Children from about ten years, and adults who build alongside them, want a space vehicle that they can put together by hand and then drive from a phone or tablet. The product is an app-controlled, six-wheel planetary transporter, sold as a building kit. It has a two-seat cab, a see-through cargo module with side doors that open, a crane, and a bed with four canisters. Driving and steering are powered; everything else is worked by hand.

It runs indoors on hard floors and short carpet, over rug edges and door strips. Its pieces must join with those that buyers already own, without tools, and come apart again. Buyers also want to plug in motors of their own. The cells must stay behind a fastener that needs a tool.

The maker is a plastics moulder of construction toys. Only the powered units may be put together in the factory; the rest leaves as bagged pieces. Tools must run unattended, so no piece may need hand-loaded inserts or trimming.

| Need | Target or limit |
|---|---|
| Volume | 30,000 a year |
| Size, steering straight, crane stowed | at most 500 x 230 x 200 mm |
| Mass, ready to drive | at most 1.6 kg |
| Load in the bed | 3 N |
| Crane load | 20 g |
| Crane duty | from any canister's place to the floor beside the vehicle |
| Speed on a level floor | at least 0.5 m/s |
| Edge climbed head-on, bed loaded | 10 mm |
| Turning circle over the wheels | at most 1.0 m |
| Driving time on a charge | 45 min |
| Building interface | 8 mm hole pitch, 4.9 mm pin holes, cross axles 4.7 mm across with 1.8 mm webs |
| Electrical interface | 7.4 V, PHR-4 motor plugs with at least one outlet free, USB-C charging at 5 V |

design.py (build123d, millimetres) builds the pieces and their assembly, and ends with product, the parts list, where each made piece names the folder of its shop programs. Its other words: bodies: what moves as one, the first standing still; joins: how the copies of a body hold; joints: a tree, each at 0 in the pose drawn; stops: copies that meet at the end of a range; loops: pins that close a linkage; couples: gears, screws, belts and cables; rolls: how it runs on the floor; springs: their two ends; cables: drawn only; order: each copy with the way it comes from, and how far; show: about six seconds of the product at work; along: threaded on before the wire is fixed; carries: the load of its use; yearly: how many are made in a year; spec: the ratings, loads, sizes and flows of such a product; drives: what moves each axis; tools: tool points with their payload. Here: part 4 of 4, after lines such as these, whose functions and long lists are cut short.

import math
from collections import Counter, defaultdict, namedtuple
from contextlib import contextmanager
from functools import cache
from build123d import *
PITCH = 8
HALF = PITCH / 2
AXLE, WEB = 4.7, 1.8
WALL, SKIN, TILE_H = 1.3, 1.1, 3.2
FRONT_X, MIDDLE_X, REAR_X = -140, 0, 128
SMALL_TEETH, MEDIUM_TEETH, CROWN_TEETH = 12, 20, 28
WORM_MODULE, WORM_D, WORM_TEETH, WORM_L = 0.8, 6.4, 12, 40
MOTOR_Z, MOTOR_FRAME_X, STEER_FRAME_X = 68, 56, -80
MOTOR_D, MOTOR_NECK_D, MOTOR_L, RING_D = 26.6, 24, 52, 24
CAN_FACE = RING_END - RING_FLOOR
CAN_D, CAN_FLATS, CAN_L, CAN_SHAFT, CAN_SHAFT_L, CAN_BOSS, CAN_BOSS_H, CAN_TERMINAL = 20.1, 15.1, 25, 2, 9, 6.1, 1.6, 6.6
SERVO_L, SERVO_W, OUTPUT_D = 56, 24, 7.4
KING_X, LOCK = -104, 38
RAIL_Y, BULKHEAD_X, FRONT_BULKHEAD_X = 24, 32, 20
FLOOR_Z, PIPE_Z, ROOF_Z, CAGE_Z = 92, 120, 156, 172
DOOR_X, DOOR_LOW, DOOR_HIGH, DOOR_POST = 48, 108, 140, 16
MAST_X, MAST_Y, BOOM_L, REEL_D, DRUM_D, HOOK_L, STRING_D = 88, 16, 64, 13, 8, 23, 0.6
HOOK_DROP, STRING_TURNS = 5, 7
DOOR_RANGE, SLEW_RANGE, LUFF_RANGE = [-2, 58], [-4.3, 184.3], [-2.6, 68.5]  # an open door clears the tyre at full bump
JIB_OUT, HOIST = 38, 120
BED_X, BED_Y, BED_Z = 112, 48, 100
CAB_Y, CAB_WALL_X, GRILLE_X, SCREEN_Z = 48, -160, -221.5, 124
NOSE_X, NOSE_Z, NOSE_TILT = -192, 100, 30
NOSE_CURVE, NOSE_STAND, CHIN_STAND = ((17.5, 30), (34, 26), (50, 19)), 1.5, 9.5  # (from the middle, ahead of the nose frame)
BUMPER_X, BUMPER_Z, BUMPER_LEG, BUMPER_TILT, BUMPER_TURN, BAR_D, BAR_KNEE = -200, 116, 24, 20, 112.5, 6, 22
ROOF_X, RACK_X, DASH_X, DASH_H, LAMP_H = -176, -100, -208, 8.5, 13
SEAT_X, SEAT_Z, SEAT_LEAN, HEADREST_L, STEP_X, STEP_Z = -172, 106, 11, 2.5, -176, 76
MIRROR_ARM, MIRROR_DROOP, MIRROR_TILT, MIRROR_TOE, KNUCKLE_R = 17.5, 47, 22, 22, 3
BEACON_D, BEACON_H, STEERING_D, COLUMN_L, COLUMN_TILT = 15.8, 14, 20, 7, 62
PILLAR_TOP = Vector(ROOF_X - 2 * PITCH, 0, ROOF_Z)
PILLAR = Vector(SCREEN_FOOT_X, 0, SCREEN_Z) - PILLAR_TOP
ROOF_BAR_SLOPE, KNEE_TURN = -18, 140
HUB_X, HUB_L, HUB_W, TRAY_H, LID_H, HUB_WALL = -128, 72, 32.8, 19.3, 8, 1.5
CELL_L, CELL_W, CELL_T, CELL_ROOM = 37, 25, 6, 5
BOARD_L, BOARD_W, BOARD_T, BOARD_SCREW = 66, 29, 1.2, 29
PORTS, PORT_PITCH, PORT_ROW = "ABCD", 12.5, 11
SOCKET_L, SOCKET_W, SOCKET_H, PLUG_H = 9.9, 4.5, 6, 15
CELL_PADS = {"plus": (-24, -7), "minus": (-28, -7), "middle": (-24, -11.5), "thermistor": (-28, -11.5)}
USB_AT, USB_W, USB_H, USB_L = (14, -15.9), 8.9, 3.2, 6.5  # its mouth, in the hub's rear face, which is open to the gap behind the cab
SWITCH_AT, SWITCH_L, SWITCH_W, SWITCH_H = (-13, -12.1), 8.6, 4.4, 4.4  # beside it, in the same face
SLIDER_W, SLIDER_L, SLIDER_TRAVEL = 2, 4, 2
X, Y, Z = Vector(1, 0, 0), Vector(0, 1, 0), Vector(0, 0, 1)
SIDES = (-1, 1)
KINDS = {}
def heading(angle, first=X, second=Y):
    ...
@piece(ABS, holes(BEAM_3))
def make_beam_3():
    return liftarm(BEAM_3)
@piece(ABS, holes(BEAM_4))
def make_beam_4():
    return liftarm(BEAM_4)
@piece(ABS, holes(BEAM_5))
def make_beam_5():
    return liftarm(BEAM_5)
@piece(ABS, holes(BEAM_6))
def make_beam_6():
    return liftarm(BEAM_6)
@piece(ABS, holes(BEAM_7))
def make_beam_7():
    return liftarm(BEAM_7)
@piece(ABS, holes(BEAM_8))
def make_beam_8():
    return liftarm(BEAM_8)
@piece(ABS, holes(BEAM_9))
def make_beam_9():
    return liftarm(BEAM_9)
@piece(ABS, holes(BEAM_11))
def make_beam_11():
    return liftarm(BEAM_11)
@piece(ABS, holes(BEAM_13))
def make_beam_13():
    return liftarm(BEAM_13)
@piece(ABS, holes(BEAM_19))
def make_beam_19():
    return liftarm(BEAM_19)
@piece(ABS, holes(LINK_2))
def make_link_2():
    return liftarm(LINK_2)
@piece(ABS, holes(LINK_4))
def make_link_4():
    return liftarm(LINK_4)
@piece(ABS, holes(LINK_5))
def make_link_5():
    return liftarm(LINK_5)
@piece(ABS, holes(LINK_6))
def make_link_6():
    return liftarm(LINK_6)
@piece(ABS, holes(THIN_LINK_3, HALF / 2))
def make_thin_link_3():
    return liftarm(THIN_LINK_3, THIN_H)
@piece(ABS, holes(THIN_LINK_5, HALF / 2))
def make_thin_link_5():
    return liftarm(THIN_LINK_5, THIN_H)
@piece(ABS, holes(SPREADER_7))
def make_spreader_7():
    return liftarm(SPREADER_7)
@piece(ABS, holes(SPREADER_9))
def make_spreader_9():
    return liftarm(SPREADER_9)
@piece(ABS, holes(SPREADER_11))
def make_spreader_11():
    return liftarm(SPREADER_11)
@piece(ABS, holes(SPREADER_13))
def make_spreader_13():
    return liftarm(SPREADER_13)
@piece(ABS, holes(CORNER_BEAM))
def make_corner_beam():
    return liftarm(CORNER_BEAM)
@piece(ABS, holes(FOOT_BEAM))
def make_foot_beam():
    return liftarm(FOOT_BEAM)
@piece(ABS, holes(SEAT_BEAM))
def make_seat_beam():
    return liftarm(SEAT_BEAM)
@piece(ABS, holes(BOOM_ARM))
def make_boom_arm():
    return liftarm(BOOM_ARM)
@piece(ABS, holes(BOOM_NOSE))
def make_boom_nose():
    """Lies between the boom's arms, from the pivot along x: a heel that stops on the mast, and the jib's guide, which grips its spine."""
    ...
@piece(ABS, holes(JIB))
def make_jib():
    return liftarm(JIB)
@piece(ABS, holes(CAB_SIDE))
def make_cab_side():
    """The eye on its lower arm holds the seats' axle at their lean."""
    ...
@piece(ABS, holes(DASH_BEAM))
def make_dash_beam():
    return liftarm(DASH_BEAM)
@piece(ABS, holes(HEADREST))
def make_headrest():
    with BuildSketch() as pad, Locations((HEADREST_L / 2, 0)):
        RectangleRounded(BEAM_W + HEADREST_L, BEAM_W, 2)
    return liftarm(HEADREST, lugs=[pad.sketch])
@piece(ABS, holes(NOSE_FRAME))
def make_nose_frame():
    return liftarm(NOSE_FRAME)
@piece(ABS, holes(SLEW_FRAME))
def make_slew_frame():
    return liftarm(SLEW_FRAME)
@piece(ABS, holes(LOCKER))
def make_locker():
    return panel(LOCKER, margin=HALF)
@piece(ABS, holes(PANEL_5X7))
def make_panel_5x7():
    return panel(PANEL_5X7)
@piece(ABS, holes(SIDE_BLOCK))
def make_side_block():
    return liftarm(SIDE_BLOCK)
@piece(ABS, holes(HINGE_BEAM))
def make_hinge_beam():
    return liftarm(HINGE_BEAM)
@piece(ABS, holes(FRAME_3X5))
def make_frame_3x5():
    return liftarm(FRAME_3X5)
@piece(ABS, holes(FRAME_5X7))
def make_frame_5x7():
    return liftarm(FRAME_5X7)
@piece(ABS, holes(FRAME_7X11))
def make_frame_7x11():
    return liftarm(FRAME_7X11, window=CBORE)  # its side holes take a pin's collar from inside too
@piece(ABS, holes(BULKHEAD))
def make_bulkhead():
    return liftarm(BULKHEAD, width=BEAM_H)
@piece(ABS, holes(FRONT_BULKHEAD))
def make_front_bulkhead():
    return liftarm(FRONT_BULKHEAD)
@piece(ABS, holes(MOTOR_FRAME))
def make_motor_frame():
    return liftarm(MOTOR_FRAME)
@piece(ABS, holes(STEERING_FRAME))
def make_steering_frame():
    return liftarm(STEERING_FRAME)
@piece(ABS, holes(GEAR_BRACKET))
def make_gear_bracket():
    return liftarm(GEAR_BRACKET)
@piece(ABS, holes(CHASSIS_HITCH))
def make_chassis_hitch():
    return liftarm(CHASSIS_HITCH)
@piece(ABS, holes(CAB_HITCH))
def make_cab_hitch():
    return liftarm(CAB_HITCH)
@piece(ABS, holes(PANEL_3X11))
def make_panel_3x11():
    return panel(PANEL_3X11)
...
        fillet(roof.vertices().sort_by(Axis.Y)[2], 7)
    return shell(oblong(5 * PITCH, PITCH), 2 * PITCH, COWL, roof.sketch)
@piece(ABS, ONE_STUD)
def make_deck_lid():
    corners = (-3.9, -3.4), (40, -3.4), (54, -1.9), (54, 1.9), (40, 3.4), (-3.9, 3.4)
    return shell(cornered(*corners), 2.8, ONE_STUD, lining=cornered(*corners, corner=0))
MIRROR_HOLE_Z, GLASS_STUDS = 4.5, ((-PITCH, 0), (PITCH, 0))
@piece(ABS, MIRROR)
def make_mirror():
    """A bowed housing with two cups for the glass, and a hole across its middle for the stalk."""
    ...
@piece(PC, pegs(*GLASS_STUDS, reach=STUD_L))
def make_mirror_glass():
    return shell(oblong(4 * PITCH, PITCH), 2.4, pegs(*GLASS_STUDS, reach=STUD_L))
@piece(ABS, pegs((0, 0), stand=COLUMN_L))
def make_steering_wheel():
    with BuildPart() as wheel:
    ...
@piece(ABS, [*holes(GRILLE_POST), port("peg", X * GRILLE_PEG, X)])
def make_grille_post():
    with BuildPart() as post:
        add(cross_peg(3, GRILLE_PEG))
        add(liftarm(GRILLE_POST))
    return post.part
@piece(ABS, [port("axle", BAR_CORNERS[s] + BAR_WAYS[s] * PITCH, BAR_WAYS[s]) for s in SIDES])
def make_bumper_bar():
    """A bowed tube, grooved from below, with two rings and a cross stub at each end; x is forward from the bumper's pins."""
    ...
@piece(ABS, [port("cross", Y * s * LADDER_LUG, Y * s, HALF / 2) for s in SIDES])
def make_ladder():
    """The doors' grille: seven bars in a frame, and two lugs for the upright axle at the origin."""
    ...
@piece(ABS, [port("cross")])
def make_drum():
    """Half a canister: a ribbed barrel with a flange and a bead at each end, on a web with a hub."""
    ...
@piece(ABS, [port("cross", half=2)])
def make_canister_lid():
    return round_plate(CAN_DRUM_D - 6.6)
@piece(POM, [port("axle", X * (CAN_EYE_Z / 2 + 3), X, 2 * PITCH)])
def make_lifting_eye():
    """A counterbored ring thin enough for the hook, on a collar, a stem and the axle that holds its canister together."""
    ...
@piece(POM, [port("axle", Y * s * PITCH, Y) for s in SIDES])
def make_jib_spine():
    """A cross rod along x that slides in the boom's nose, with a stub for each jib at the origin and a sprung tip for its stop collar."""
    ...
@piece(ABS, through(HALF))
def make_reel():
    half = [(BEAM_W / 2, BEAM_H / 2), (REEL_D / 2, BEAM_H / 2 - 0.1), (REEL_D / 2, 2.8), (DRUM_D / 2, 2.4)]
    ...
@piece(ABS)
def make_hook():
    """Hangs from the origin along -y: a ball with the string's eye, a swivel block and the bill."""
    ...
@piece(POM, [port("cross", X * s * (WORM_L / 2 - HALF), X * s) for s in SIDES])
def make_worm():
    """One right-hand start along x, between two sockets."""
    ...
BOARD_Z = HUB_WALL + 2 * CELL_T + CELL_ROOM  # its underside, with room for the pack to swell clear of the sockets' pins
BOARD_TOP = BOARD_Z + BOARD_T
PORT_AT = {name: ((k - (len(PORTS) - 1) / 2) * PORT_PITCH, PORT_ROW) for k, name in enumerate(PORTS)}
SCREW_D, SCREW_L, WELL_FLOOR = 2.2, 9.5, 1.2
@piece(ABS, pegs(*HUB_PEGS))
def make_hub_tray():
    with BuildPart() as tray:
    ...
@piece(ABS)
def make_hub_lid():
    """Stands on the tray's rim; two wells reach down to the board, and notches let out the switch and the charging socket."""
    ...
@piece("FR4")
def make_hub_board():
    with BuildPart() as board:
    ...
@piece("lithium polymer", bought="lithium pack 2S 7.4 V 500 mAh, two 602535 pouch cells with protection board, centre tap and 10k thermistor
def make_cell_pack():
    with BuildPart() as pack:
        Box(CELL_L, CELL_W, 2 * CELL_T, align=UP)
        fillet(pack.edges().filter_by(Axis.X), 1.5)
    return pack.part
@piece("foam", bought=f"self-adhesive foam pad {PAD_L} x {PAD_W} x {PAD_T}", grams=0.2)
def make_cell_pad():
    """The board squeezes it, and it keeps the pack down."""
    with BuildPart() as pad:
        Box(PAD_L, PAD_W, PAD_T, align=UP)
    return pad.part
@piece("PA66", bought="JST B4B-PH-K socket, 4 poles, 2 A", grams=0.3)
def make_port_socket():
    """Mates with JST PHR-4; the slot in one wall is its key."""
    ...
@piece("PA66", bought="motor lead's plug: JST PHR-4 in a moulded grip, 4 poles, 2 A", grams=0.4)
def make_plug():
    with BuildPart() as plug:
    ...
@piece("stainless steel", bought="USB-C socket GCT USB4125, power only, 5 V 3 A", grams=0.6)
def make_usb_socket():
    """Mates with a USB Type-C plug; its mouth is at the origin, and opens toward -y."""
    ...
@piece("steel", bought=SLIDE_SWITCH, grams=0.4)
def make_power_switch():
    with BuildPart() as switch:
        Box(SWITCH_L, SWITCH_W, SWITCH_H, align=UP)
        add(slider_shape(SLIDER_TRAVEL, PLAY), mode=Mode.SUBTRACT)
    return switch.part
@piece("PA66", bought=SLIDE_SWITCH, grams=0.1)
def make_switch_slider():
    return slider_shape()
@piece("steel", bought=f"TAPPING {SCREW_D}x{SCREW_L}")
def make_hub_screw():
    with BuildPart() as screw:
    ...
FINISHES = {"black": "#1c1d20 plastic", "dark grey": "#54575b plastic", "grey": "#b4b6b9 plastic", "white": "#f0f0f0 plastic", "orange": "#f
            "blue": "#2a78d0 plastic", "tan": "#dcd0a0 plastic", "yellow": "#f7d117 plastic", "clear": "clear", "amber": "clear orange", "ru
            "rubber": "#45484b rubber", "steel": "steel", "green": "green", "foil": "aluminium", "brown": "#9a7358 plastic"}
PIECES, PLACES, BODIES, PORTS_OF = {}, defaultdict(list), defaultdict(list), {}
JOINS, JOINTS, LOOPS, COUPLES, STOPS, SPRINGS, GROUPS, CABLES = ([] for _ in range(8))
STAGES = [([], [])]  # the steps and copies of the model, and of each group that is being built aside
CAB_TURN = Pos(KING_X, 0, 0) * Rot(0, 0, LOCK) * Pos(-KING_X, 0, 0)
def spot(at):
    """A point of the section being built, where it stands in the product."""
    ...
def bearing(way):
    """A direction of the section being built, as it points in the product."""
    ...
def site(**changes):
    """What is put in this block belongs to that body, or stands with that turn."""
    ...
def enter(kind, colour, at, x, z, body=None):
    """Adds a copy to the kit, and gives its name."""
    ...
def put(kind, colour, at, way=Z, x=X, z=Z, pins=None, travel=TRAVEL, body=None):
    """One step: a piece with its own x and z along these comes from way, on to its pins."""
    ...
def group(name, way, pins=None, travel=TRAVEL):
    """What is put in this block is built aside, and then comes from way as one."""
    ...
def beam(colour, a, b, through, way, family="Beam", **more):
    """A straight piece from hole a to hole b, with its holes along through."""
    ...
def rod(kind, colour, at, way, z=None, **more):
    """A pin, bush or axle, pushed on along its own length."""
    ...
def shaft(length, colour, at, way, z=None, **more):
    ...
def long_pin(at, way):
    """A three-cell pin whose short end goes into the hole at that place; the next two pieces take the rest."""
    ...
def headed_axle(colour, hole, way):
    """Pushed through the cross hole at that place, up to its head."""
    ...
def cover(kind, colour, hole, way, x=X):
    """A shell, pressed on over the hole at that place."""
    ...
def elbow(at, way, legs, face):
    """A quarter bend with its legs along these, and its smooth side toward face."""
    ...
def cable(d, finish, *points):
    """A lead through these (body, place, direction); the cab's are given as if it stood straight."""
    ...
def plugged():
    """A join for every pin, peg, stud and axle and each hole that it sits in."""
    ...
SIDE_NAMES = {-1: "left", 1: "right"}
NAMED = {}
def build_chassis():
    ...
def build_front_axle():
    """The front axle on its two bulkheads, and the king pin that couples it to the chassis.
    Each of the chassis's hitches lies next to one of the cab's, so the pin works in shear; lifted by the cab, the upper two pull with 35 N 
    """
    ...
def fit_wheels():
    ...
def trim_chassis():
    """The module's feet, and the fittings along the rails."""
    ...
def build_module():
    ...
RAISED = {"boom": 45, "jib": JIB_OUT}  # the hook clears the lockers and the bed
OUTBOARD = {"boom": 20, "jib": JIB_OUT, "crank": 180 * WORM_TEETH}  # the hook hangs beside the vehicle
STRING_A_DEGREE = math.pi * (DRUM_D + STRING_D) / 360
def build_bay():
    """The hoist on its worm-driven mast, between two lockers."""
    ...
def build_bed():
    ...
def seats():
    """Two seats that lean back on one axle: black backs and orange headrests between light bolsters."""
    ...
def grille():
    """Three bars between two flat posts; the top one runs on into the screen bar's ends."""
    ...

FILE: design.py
def cab_front():
    """Side frames and cross members, with the seats, dashboard, grille, lamps and nose."""
    ahead, slope = heading(180 + NOSE_TILT, X, Z), heading(90 + NOSE_TILT, X, Z)
    nose, column = Vector(NOSE_X, 0, NOSE_Z), heading(COLUMN_TILT, X, Z)
    side = lambda s: put("Cab side", "black", (DASH_X, s * 40, NOSE_Z), Y * s, X, -Y)
    side(-1)
    put("Nose frame", "grey", nose, Y, -Y, ahead)
    put("Dash beam", "black", (DASH_X, 0, BUMPER_Z), Y, Y, X)
    put("Spreader 9", "black", (NOSE_X, 0, BUMPER_Z), Y, Y, column)
    with group("seats", Y, pins=()):
        seats()
    side(1)
    beam("grey", (STEP_X, -40, STEP_Z), (STEP_X, 40, STEP_Z), Z, -Z)
    put("Steering wheel", "white", Vector(NOSE_X, -2 * PITCH, BUMPER_Z) + column * (HALF + COLUMN_L), column, Y, column, travel=12)
    cover("Dash", "dark grey", (DASH_X, 0, BUMPER_Z), Z, Y)
    cover("Nose centre", "white", nose + ahead * NOSE_STAND, ahead, slope)
    for s in SIDES:
        out, hand = Y * s, SIDE_NAMES[s].capitalize()
        cover(f"{hand} headlamp", "clear", (DASH_X, s * 32, BUMPER_Z), -X, out)
        cover(f"{hand} nose", "white", nose + ahead * NOSE_STAND, ahead, out)
        cover(f"{hand} chin", "white", nose + ahead * CHIN_STAND, ahead, out)
        cover(f"{hand} door panel", "white", (NOSE_X, s * 40, SCREEN_Z), out)
        cover(f"{hand} gusset", "dark grey", (STEP_X, s * 40, FLOOR_Z), out)
    with group("grille", -X, pins=()):
        grille()


def bumper():
    ahead, normal = heading(180 + BUMPER_TILT, X, Z), heading(90 + BUMPER_TILT, X, Z)
    middle = Vector(BUMPER_X, 0, BUMPER_Z)
    for s in SIDES:
        put("Eye connector", "orange", middle + Y * s * CAB_Y, Y * s, ahead, Y)
    with group("bumper", ahead, pins=(), travel=40):
        put("Bumper bar", "orange", middle, x=ahead, z=normal)
        for s in SIDES:
            eye_at, inward = middle + Y * s * CAB_Y, heading(180 - BUMPER_TURN, ahead, -Y * s)
            put("Bumper connector", "orange", eye_at + ahead * BUMPER_LEG, -inward, inward, ahead.cross(inward))
            rod("Sleeve", "orange", eye_at + ahead * 2 * PITCH, -ahead, normal)


def door_frame(s):
    """Screen pillar, roof bar, door pillar and sill bar in one chain, and the mirror on its arm beside them."""
    out, top = Y * s, PILLAR_TOP + Y * s * CAB_Y
    back, drop, rise, lift = (heading(ROOF_BAR_SLOPE + turn, X, Z) for turn in (0, -90, KNEE_TURN - 90, KNEE_TURN))
    corner_at = top + back * 4 * PITCH
    knee = corner_at + drop * 3 * PITCH
    toe = knee - rise * 3 * PITCH
    long_pin(top - out * PITCH, out)
    with group("door frame", out, pins=()):
        put("Screen pillar", "dark grey", top, x=back, z=Y)
        shaft(24, "black", top + back * 2 * PITCH, back, Y)
        rod("Sleeve", "dark grey", top + back * 2 * PITCH, back, Y)
        put("Corner connector", "dark grey", corner_at, back, -back, -Y)
        shaft(16, "black", (corner_at + knee) / 2, drop, Y)
        with group("sill bar", drop, pins=(), travel=12):
            put("Knee connector", "white", knee, x=-drop, z=-Y)
            rod("Sleeve", "white", knee - rise * PITCH, -rise, Y)
            put("Eye connector", "white", toe, -rise, rise, lift)
            beam("white", toe - (lift + rise) * PITCH, toe - lift * PITCH + rise * 3 * PITCH, lift, -lift, pins=[toe - lift * PITCH])
    headed_axle("white", top + PILLAR, out)
    with group("mirror", out, pins=()):
        hang, ahead = heading(180 + MIRROR_DROOP, X, Z), heading(180 - MIRROR_TILT, X, Z)
        knuckle = top + hang * MIRROR_ARM + out * (PITCH + HALF + KNUCKLE_R)
        outward, front = heading(MIRROR_TOE, out, -ahead), heading(MIRROR_TOE, ahead, out)
        back_face, along = knuckle + outward * (KNUCKLE_R + HALF) - front * MIRROR_HOLE_Z, front.cross(outward)
        put("Mirror arm", "dark grey", top + out * PITCH, x=hang, z=out)
        put("Mirror stalk", "dark grey", knuckle, out, out, ahead.cross(out))
        put("Mirror", "dark grey", back_face, outward, along, front, pins=())
        put("Mirror glass", "blue", back_face, -front, along, -front, pins=())


def cab_roof():
    front = PILLAR_TOP
    put("Panel 5x11", "white", (ROOF_X, 0, ROOF_Z), x=Y)
    put("Panel 5x7", "white", (ROOF_X + 5 * PITCH, 0, ROOF_Z), X, Y)
    cover("Brow", "dark grey", front, -X, Y)
    for s in SIDES:
        cover("Brow wing", "dark grey", front + Y * s * 28, -X, Y * s)
        cover("Beacon", "amber", front + Y * s * 32, Z, heading(210))
        put("Eye connector", "dark grey", (CAB_WALL_X, s * CAB_Y, ROOF_Z), Y * s, X, Y)
    with group("rack", X, pins=()):
        shaft(80, "grey", (RACK_X, 0, ROOF_Z), Y)
        for s in SIDES:
            out, y = Y * s, s * 32
            rod("Joiner", "white", (RACK_X, s * 12, ROOF_Z), out, travel=45)
            beam("grey", (RACK_X, s * 24, ROOF_Z), (RACK_X, s * 24, SCREEN_Z), Y, out, "Link", pins=())
            put("Cross block", "dark grey", (RACK_X, y, ROOF_Z), out, Z, Y, pins=())
            elbow((RACK_X, s * CAB_Y, ROOF_Z), out, (-X, -out), Z)
            shaft(48, "grey", (RACK_X - 31, s * CAB_Y, ROOF_Z), -X)
            shaft(16, "black", (RACK_X - HALF, y, CAGE_Z), -X)
            put("Straight connector", "dark grey", (RACK_X - 2 * PITCH, y, CAGE_Z), -X)
            put(f"{SIDE_NAMES[s].capitalize()} fairing", "dark grey", (RACK_X - 28, y - s * HALF, CAGE_Z), -X, X, out)


def in_hub(x, y, z):
    """A point of the hub, which lies across the deck."""
    return Vector(HUB_X - y, x, FLOOR_Z + HALF + z)


def hub():
    across = {"x": Y, "pins": ()}
    tray = put("Hub tray", "grey", in_hub(0, 0, 0), **across)
    pack = put("Cell pack", "foil", in_hub(0, 0, HUB_WALL), **across)
    JOINS.extend([[pack, tray, "glue"], [put("Cell pad", "black", in_hub(0, 0, BOARD_Z - CELL_ROOM), **across), pack, "glue"]])  # both by adhesive tape
    with group("hub board", Z):
        board = put("Hub board", "green", in_hub(0, 0, BOARD_Z), **across)
        for name, at in PORT_AT.items():
            NAMED[name] = put("Port socket", "white", in_hub(*at, BOARD_TOP), **across)
        inlet = put("Usb socket", "steel", in_hub(*USB_AT, BOARD_TOP), **across)
        switch = put("Power switch", "steel", in_hub(*SWITCH_AT, BOARD_TOP), **across)
        slider_at = in_hub(SWITCH_AT[0] - SLIDER_TRAVEL / 2, SWITCH_AT[1], BOARD_TOP)
        slider = enter("Switch slider", "black", slider_at, Y, Z, "power switch")
        STAGES[-1][0][-1]["put"].append(slider)
        JOINS.extend([part, board, "solder"] for part in (*(NAMED[name] for name in PORTS), inlet, switch))
    JOINTS.append({"name": "power switch", "type": "slide", "on": "cab", "moves": "power switch", "at": spot(slider_at + Z * SWITCH_H / 2), "axis": bearing(Y),
                   "range": [0, SLIDER_TRAVEL], "holds_by": [slider, switch]})
    STOPS.extend({"joint": "power switch", "at": end, "between": [slider, switch]} for end in (0, SLIDER_TRAVEL))
    put("Hub lid", "dark grey", in_hub(0, 0, TRAY_H), **across)
    for s in SIDES:
        put("Hub screw", "steel", in_hub(s * BOARD_SCREW, 0, BOARD_TOP + WELL_FLOOR), **across)


def build_cab():
    bearers = FRONT_X - FRONT_BULKHEAD_X, FRONT_X + FRONT_BULKHEAD_X
    deck_side = lambda s: put("Frame 3x5", "black", (bearers[1] - 2 * PITCH, s * 40, BED_Z + PITCH), Z, X, -Y)
    with site(body="cab", turn=CAB_TURN):
        put("Spreader 13", "black", (bearers[0], 0, FLOOR_Z), x=Y)
        with group("deck", Z, pins=[(bearers[1], s * 40, BED_Z) for s in SIDES]):
            deck_side(-1)
            for x in (-152, -136):
                beam("black", (x, -CAB_Y, FLOOR_Z), (x, CAB_Y, FLOOR_Z), Z, -Z)
            deck_side(1)
            for s in SIDES:
                y = s * CAB_Y
                beam("grey", (CAB_WALL_X, y, BED_Z), (KING_X, y, BED_Z), Z, Z)
                beam("grey", (-136, y, DOOR_LOW), (KING_X, y, DOOR_LOW), Z, Z)
                cover("Cowl", "orange", (-120, y, DOOR_LOW), Z)
                cover("Deck block", "grey", (-144, y, BED_Z), Z)
                cover("Deck lid", "grey", (-152, y, SCREEN_Z), Z)
        with group("hub", Z, pins=(), travel=40):
            hub()
        for name in PORTS[1:3]:
            JOINS.append([put("Plug", "black", in_hub(*PORT_AT[name], BOARD_TOP), x=Y), NAMED[name], "press"])
        put("Frame 7x11", "grey", (CAB_WALL_X, 0, SCREEN_Z), Z, Y, X)
        for s in SIDES:
            put("Foot beam", "grey", (CAB_WALL_X + PITCH, s * 32, SCREEN_Z), -Y * s, -X, Y)  # ties the cab's back wall to the deck's side frame
            cover("Sill bearer", "dark grey", (FRONT_X, s * CAB_Y, FLOOR_Z), Y * s)
            cover("Sill", "white", (FRONT_X, s * (CAB_Y + TILE_H), FLOOR_Z), Y * s)
            at, face = Vector(HUB_X, s * 40, 132), (Y * s + Z).normalized()
            with group("console", X, pins=[at - X * 3 * PITCH], travel=12):
                put("Spreader 7", "grey", at, z=face)
                for e, colour in zip(SIDES, ("dark grey", "yellow")):
                    cover("Round tile", colour, at + X * e * PITCH, face)
        with group("cab front", -X):
            cab_front()
        bumper()
        with group("cab roof", Z):
            cab_roof()
        for s in SIDES:
            door_frame(s)


def lay_cables():
    """Two cores to the drive motor and four to the servo, both with slack over the king pin; the pack's four leads; the hoist's string, and its turns on the drum."""
    back = MOTOR_FRAME_X + HALF + MOTOR_L
    to_motor = [((-74, -10, 112), (1, 0, -0.5)), ((-40, -10, 105.5), X), ((50, -10, 105.5), X), ((62, -10, 92), -Z), ((74, -10.5, 79.5), X), ((100, -10.4, 78.4), X),
                ((118, -10, 84), (1, 0, 0.2)), ((124, -7.5, 79), -Z), ((back - 1, -LEAD_AT, MOTOR_Z + LEAD_AT), -X)]
    to_servo = [((-72, 6, 106), (0.4, 0, -1)), ((-60, 6, 84), X), ((-42, 6, MOTOR_Z + SERVO_W / 2), (1, 0, -0.6))]
    for s in SIDES:
        terminal = (MOTOR_FRAME_X + HALF - CAN_FACE + CAN_L + 3, s * CAN_TERMINAL, MOTOR_Z)
        for name, core, way, end in (("B", 0.6, to_motor, [("chassis", terminal, (-0.3, s > 0, -1))]), ("C", 0.6, to_servo, []), ("C", 1.8, to_servo, [])):
            top = in_hub(*PORT_AT[name], BOARD_TOP + PLUG_H) + Y * s * core
            cable(1, "black rubber", ("cab", top, Z), ("cab", top + Vector(12, 0, 12), X), *[("chassis", Vector(at) + Y * s * core, along) for at, along in way], *end)
    for name, finish, y, z in (("plus", "red", -9.2, 10), ("minus", "black", -9.2, 5), ("middle", "blue", -11, 10), ("thermistor", "white", -11, 5)):
        cable(1, f"{finish} rubber", ("cab", in_hub(-CELL_L / 2, y, z), -Y), ("cab", in_hub(*CELL_PADS[name], BOARD_Z), Z))
    top = NAMED["reel_at"] + Z * (DRUM_D + STRING_D) / 2
    over = NAMED["fall"] + (Y + Z) * (AXLE + STRING_D) / 2
    cable(STRING_D, "white", ("boom", top, over - top), ("jib", over, -Y), ("jib", NAMED["fall"], -Z), ("hook", NAMED["fall"] - Z * HOOK_DROP, -Z))
    quarters = range(-2 * STRING_TURNS, 2 * STRING_TURNS + 1)
    cable(STRING_D, "white", *[("winch", NAMED["reel_at"] + X * k * STRING_D / 4 + heading(90 * k, Z, -Y) * (DRUM_D + STRING_D) / 2, heading(90 * k, -Y, -Z)) for k in quarters])

def copies(name):
    shape = KINDS[PIECES[name][0]].make()
    return [place * shape for place in PLACES[name]]


build_chassis()
build_front_axle()
trim_chassis()
build_cab()
build_module()
build_bay()
build_bed()
WHEELS = fit_wheels()
lay_cables()

if __name__ == "__main__":
    assembly = Compound(children=[
        *copies("Axle 16 black"),  # Axle 16 black
        *copies("Axle 16 dark grey"),  # Axle 16 dark grey
        *copies("Axle 16 grey"),  # Axle 16 grey
        *copies("Axle 16 red"),  # Axle 16 red
        *copies("Axle 20 grey"),  # Axle 20 grey
        *copies("Axle 24 black"),  # Axle 24 black
        *copies("Axle 24 dark grey"),  # Axle 24 dark grey
        *copies("Axle 24 grey"),  # Axle 24 grey
        *copies("Axle 32 black"),  # Axle 32 black
        *copies("Axle 32 grey"),  # Axle 32 grey
        *copies("Axle 32 white"),  # Axle 32 white
        *copies("Axle 44 grey"),  # Axle 44 grey
        *copies("Axle 48 black"),  # Axle 48 black
        *copies("Axle 48 grey"),  # Axle 48 grey
        *copies("Axle 52 grey"),  # Axle 52 grey
        *copies("Axle 56 black"),  # Axle 56 black
        *copies("Axle 56 grey"),  # Axle 56 grey
        *copies("Axle 64 grey"),  # Axle 64 grey
        *copies("Axle 72 black"),  # Axle 72 black
        *copies("Axle 72 grey"),  # Axle 72 grey
        *copies("Axle 72 white"),  # Axle 72 white
        *copies("Axle 80 grey"),  # Axle 80 grey
        *copies("Axle 88 black"),  # Axle 88 black
        *copies("Axle 104 black"),  # Axle 104 black
        *copies("Axle 104 grey"),  # Axle 104 grey
        *copies("Axle collar tan"),  # Axle collar tan
        *copies("Axle pin dark grey"),  # Axle pin dark grey
        *copies("Axle pin grey"),  # Axle pin grey
        *copies("Beacon amber"),  # Beacon amber
        *copies("Beam 3 grey"),  # Beam 3 grey
        *copies("Beam 3 orange"),  # Beam 3 orange
        *copies("Beam 3 white"),  # Beam 3 white
        *copies("Beam 4 orange"),  # Beam 4 orange
        *copies("Beam 4 white"),  # Beam 4 white
        *copies("Beam 5 black"),  # Beam 5 black
        *copies("Beam 5 dark grey"),  # Beam 5 dark grey
        *copies("Beam 5 grey"),  # Beam 5 grey
        *copies("Beam 5 orange"),  # Beam 5 orange
        *copies("Beam 5 white"),  # Beam 5 white
        *copies("Beam 6 black"),  # Beam 6 black
        *copies("Beam 7 black"),  # Beam 7 black
        *copies("Beam 7 grey"),  # Beam 7 grey
        *copies("Beam 8 grey"),  # Beam 8 grey
        *copies("Beam 9 black"),  # Beam 9 black
        *copies("Beam 11 black"),  # Beam 11 black
        *copies("Beam 11 grey"),  # Beam 11 grey
        *copies("Beam 11 white"),  # Beam 11 white
        *copies("Beam 13 black"),  # Beam 13 black
        *copies("Beam 13 grey"),  # Beam 13 grey
        *copies("Beam 19 black"),  # Beam 19 black
        *copies("Bent beam grey"),  # Bent beam grey
        *copies("Boom arm dark grey"),  # Boom arm dark grey
        *copies("Boom nose black"),  # Boom nose black
        *copies("Brow dark grey"),  # Brow dark grey
        *copies("Brow wing dark grey"),  # Brow wing dark grey
        *copies("Bulkhead black"),  # Bulkhead black
        *copies("Bumper bar orange"),  # Bumper bar orange
        *copies("Bumper connector orange"),  # Bumper connector orange
        *copies("Bush black"),  # Bush black
        *copies("Bush dark grey"),  # Bush dark grey
        *copies("Bush grey"),  # Bush grey
        *copies("Cab hitch grey"),  # Cab hitch grey
        *copies("Cab side black"),  # Cab side black
        *copies("Can motor"),  # Can motor
        *copies("Can motor shaft"),  # Can motor shaft
        *copies("Canister lid black"),  # Canister lid black
        *copies("Cap tile grey"),  # Cap tile grey
        *copies("Cell pack"),  # Cell pack
        *copies("Cell pad black"),  # Cell pad black
        *copies("Chassis hitch black"),  # Chassis hitch black
        *copies("Corner beam black"),  # Corner beam black
        *copies("Corner beam grey"),  # Corner beam grey
        *copies("Corner beam orange"),  # Corner beam orange
        *copies("Corner connector dark grey"),  # Corner connector dark grey
        *copies("Cowl orange"),  # Cowl orange
        *copies("Cross block dark grey"),  # Cross block dark grey
        *copies("Dash beam black"),  # Dash beam black
        *copies("Dash dark grey"),  # Dash dark grey
        *copies("Deck block grey"),  # Deck block grey
        *copies("Deck lid grey"),  # Deck lid grey
        *copies("Differential dark grey"),  # Differential dark grey
        *copies("Dome orange"),  # Dome orange
        *copies("Door hinge dark grey"),  # Door hinge dark grey
        *copies("Drive bevel tan"),  # Drive bevel tan
        *copies("Drum grey"),  # Drum grey
        *copies("Elbow dark grey"),  # Elbow dark grey
        *copies("Elbow grey"),  # Elbow grey
        *copies("Eye connector dark grey"),  # Eye connector dark grey
        *copies("Eye connector grey"),  # Eye connector grey
        *copies("Eye connector orange"),  # Eye connector orange
        *copies("Eye connector white"),  # Eye connector white
        *copies("First carrier orange"),  # First carrier orange
        *copies("Foot beam grey"),  # Foot beam grey
        *copies("Frame 3x5 black"),  # Frame 3x5 black
        *copies("Frame 5x7 dark grey"),  # Frame 5x7 dark grey
        *copies("Frame 7x11 grey"),  # Frame 7x11 grey
        *copies("Friction axle grey"),  # Friction axle grey
        *copies("Friction eye black"),  # Friction eye black
        *copies("Front bulkhead black"),  # Front bulkhead black
        *copies("Front upright dark grey"),  # Front upright dark grey
        *copies("Front wheel axle black"),  # Front wheel axle black
        *copies("Gear bracket black"),  # Gear bracket black
        *copies("Grille post dark grey"),  # Grille post dark grey
        *copies("Grommet"),  # Grommet
        *copies("Half bush white"),  # Half bush white
        *copies("Half shaft grey"),  # Half shaft grey
        *copies("Headed axle brown"),  # Headed axle brown
        *copies("Headed axle grey"),  # Headed axle grey
        *copies("Headed axle white"),  # Headed axle white
        *copies("Headrest orange"),  # Headrest orange
        *copies("Hinge beam grey"),  # Hinge beam grey
        *copies("Hitch bearer black"),  # Hitch bearer black
        *copies("Hook grey"),  # Hook grey
        *copies("Hub board"),  # Hub board
        *copies("Hub lid dark grey"),  # Hub lid dark grey
        *copies("Hub screw"),  # Hub screw
        *copies("Hub tray grey"),  # Hub tray grey
        *copies("Inner yoke black"),  # Inner yoke black
        *copies("Jib grey"),  # Jib grey
        *copies("Jib spine grey"),  # Jib spine grey
        *copies("Joiner black"),  # Joiner black
        *copies("Joiner dark grey"),  # Joiner dark grey
        *copies("Joiner grey"),  # Joiner grey
        *copies("Joiner white"),  # Joiner white
        *copies("Joint pin"),  # Joint pin
        *copies("Knee connector white"),  # Knee connector white
        *copies("Knob pin black"),  # Knob pin black
        *copies("Knob pin tan"),  # Knob pin tan
        *copies("Ladder white"),  # Ladder white
        *copies("Left chin white"),  # Left chin white
        *copies("Left door panel white"),  # Left door panel white
        *copies("Left fairing dark grey"),  # Left fairing dark grey
        *copies("Left gusset dark grey"),  # Left gusset dark grey
        *copies("Left headlamp clear"),  # Left headlamp clear
        *copies("Left nose white"),  # Left nose white
        *copies("Lifting eye black"),  # Lifting eye black
        *copies("Link 2 black"),  # Link 2 black
        *copies("Link 2 dark grey"),  # Link 2 dark grey
        *copies("Link 4 black"),  # Link 4 black
        *copies("Link 5 grey"),  # Link 5 grey
        *copies("Link 6 black"),  # Link 6 black
        *copies("Link 6 white"),  # Link 6 white
        *copies("Locker grey"),  # Locker grey
        *copies("Locker lid dark grey"),  # Locker lid dark grey
        *copies("Locker tile grey"),  # Locker tile grey
        *copies("Long pin black"),  # Long pin black
        *copies("Mirror arm dark grey"),  # Mirror arm dark grey
        *copies("Mirror dark grey"),  # Mirror dark grey
        *copies("Mirror glass blue"),  # Mirror glass blue
        *copies("Mirror stalk dark grey"),  # Mirror stalk dark grey
        *copies("Motor cap dark grey"),  # Motor cap dark grey
        *copies("Motor case grey"),  # Motor case grey
        *copies("Motor frame black"),  # Motor frame black
        *copies("Mudguard dark grey"),  # Mudguard dark grey
        *copies("Nose centre white"),  # Nose centre white
        *copies("Nose frame grey"),  # Nose frame grey
        *copies("Outer yoke black"),  # Outer yoke black
        *copies("Output carrier orange"),  # Output carrier orange
        *copies("Outrigger leg white"),  # Outrigger leg white
        *copies("Panel 3x11 grey"),  # Panel 3x11 grey
        *copies("Panel 3x11 white"),  # Panel 3x11 white
        *copies("Panel 5x7 white"),  # Panel 5x7 white
        *copies("Panel 5x11 dark grey"),  # Panel 5x11 dark grey
        *copies("Panel 5x11 white"),  # Panel 5x11 white
        *copies("Pin black"),  # Pin black
        *copies("Planet axle red"),  # Planet axle red
        *copies("Planet white"),  # Planet white
        *copies("Plug black"),  # Plug black
        *copies("Port socket white"),  # Port socket white
        *copies("Power switch"),  # Power switch
        *copies("Rail post grey"),  # Rail post grey
        *copies("Reel grey"),  # Reel grey
        *copies("Ribbed tile black"),  # Ribbed tile black
        *copies("Right chin white"),  # Right chin white
        *copies("Right door panel white"),  # Right door panel white
        *copies("Right fairing dark grey"),  # Right fairing dark grey
        *copies("Right gusset dark grey"),  # Right gusset dark grey
        *copies("Right headlamp clear"),  # Right headlamp clear
        *copies("Right nose white"),  # Right nose white
        *copies("Rim grey"),  # Rim grey
        *copies("Ring gear white"),  # Ring gear white
        *copies("Round plate red"),  # Round plate red
        *copies("Round plate tan"),  # Round plate tan
        *copies("Round plate white"),  # Round plate white
        *copies("Round tile dark grey"),  # Round tile dark grey
        *copies("Round tile orange"),  # Round tile orange
        *copies("Round tile yellow"),  # Round tile yellow
        *copies("Screen end dark grey"),  # Screen end dark grey
        *copies("Screen pillar dark grey"),  # Screen pillar dark grey
        *copies("Seat beam grey"),  # Seat beam grey
        *copies("Servo dark grey"),  # Servo dark grey
        *copies("Servo output orange"),  # Servo output orange
        *copies("Shock body red"),  # Shock body red
        *copies("Shock rod black"),  # Shock rod black
        *copies("Shock spring"),  # Shock spring
        *copies("Short cross block dark grey"),  # Short cross block dark grey
        *copies("Short cross block grey"),  # Short cross block grey
        *copies("Side bevel tan"),  # Side bevel tan
        *copies("Side block orange"),  # Side block orange
        *copies("Sill bearer dark grey"),  # Sill bearer dark grey
        *copies("Sill white"),  # Sill white
        *copies("Sleeve black"),  # Sleeve black
        *copies("Sleeve dark grey"),  # Sleeve dark grey
        *copies("Sleeve grey"),  # Sleeve grey
        *copies("Sleeve orange"),  # Sleeve orange
        *copies("Sleeve white"),  # Sleeve white
        *copies("Slew frame black"),  # Slew frame black
        *copies("Spider white"),  # Spider white
        *copies("Spreader 7 grey"),  # Spreader 7 grey
        *copies("Spreader 9 black"),  # Spreader 9 black
        *copies("Spreader 11 grey"),  # Spreader 11 grey
        *copies("Spreader 13 black"),  # Spreader 13 black
        *copies("Spreader 13 grey"),  # Spreader 13 grey
        *copies("Spur 12 black"),  # Spur 12 black
        *copies("Spur 20 tan"),  # Spur 20 tan
        *copies("Star connector dark grey"),  # Star connector dark grey
        *copies("Steering bevel tan"),  # Steering bevel tan
        *copies("Steering crown dark grey"),  # Steering crown dark grey
        *copies("Steering frame black"),  # Steering frame black
        *copies("Steering wheel white"),  # Steering wheel white
        *copies("Stop axle grey"),  # Stop axle grey
        *copies("Stop hitch black"),  # Stop hitch black
        *copies("Straight connector dark grey"),  # Straight connector dark grey
        *copies("Sun white"),  # Sun white
        *copies("Switch slider black"),  # Switch slider black
        *copies("Tail lamp amber"),  # Tail lamp amber
        *copies("Tail lamp clear"),  # Tail lamp clear
        *copies("Tail lamp ruby"),  # Tail lamp ruby
        *copies("Tee connector dark grey"),  # Tee connector dark grey
        *copies("Thin link 3 dark grey"),  # Thin link 3 dark grey
        *copies("Thin link 5 dark grey"),  # Thin link 5 dark grey
        *copies("Tyre"),  # Tyre
        *copies("Upright dark grey"),  # Upright dark grey
        *copies("Usb socket"),  # Usb socket
        *copies("Wheel cap amber"),  # Wheel cap amber
        *copies("Wheel cover clear"),  # Wheel cover clear
        *copies("Worm grey"),  # Worm grey
        *copies("Worm wheel tan"),  # Worm wheel tan
    ])


def driven(turns, bump=None):
    """The joints' angles after so many turns of the wheels forward, with one wheel lifted by a bump."""
    links = {joint.replace("wheel", "upper link"): 12 * (joint == f"{bump} wheel") for joint, _ in WHEELS}
    return {"drive": -360 * turns * CROWN_TEETH / MEDIUM_TEETH, **{joint: -360 * turns for joint, _ in WHEELS[:2]}, **links}


product = {
    "name": "Six-wheel planetary transporter",
    "yearly": 30000,
    "pieces": {name: {**KINDS[kind].entry, "finish": FINISHES[colour]} for name, (kind, colour) in PIECES.items()},
    "bodies": BODIES,
    "joins": plugged() + JOINS,
    "joints": JOINTS,
    "loops": LOOPS,
    "couples": COUPLES,
    "stops": STOPS,
    "springs": SPRINGS,
    # Drive: 0.011 N m at stall behind its bridge, through 21.8 : 1 and 20 : 12, at 70%.
    "drives": [{"joint": "drive", "by": [NAMED["can"], NAMED["rotor"]], "rated": 0.1, "peak": 0.28, "speed": 1370},
               {"joint": "steering", "by": [NAMED["servo"], NAMED["output"]], "rated": 0.25, "peak": 0.49, "speed": 130}],
    "tools": [{"on": NAMED["hook"], "at": spot(NAMED["fall"] - Z * (HOOK_DROP + HOOK_L - 3)), "payload_kg": 0.02}],  # a canister weighs half of this
    "carries": [{"on": NAMED["bed floor"], "newtons": 3}],
    # Rails: BAT, 7.4 V from the two-cell pack (with its own protection) through a 2.5 A resettable fuse; only the charger and the load switch are on it.
    #   VM, 7.4 V and 2.2 A at most, from BAT through the load switch (SiA449DJ), which the slide switch works; 3.3 V, 0.25 A from an MCP1703 on VM, for the BL652 Bluetooth controller.
    #   VBUS, 5 V and 0.5 A from the USB-C socket: a BQ25887 charges at 0.3 A, balances the cells by the centre tap, watches the thermistor and ends the charge.
    # Drive motor (1.4 A at stall, with its own PTC): a bridge of SiA449DJ and SiA462DJ transistors (the controller sets the dead time, and brakes on the low sides), port B, a lead over the pivot, through the module and a grommet in the motor's back.
    # Steering servo (0.7 A; its potentiometer and driver are inside): VM and a bridge of the DRV8833 at port C, a lead over the pivot.
    # Ports A (DRV8837) and D (the DRV8833's other bridge) are free. The slide switch is the stop: it takes VM from the bridges, the servo, all ports and the controller.
    # Loss of the link, or a charging lead in the socket, switches all bridges off. There are no holding brakes, encoders or fans.
    "cables": CABLES,
    "rolls": {"along": [-1, 0, 0], "wheels": [WHEELS[2]], "driven_by": WHEELS[2][0]},
    "order": GROUPS + STAGES[0][0],
    "show": [{"move": {"steering": -2 * LOCK}, "seconds": 1},
             {"move": {"steering": -LOCK}, "seconds": 0.5},
             *[{"move": driven(k / 2, bump), "seconds": 0.5, "steady": True} for k, bump in enumerate(("front right", "middle right", "rear right", None), 1)],
             {"move": {**RAISED, "left door": DOOR_RANGE[1]}, "seconds": 0.6},
             {"move": {"crank": 90 * WORM_TEETH}, "seconds": 0.8},
             {"move": OUTBOARD, "seconds": 0.8},
             {"move": {"winch": round(0.9 * HOIST / STRING_A_DEGREE)}, "seconds": 1}],
    "spec": {"size": [445, None, 176], "volts": 7.4, "run_hours": 0.75,
             "grams": 1400},
}
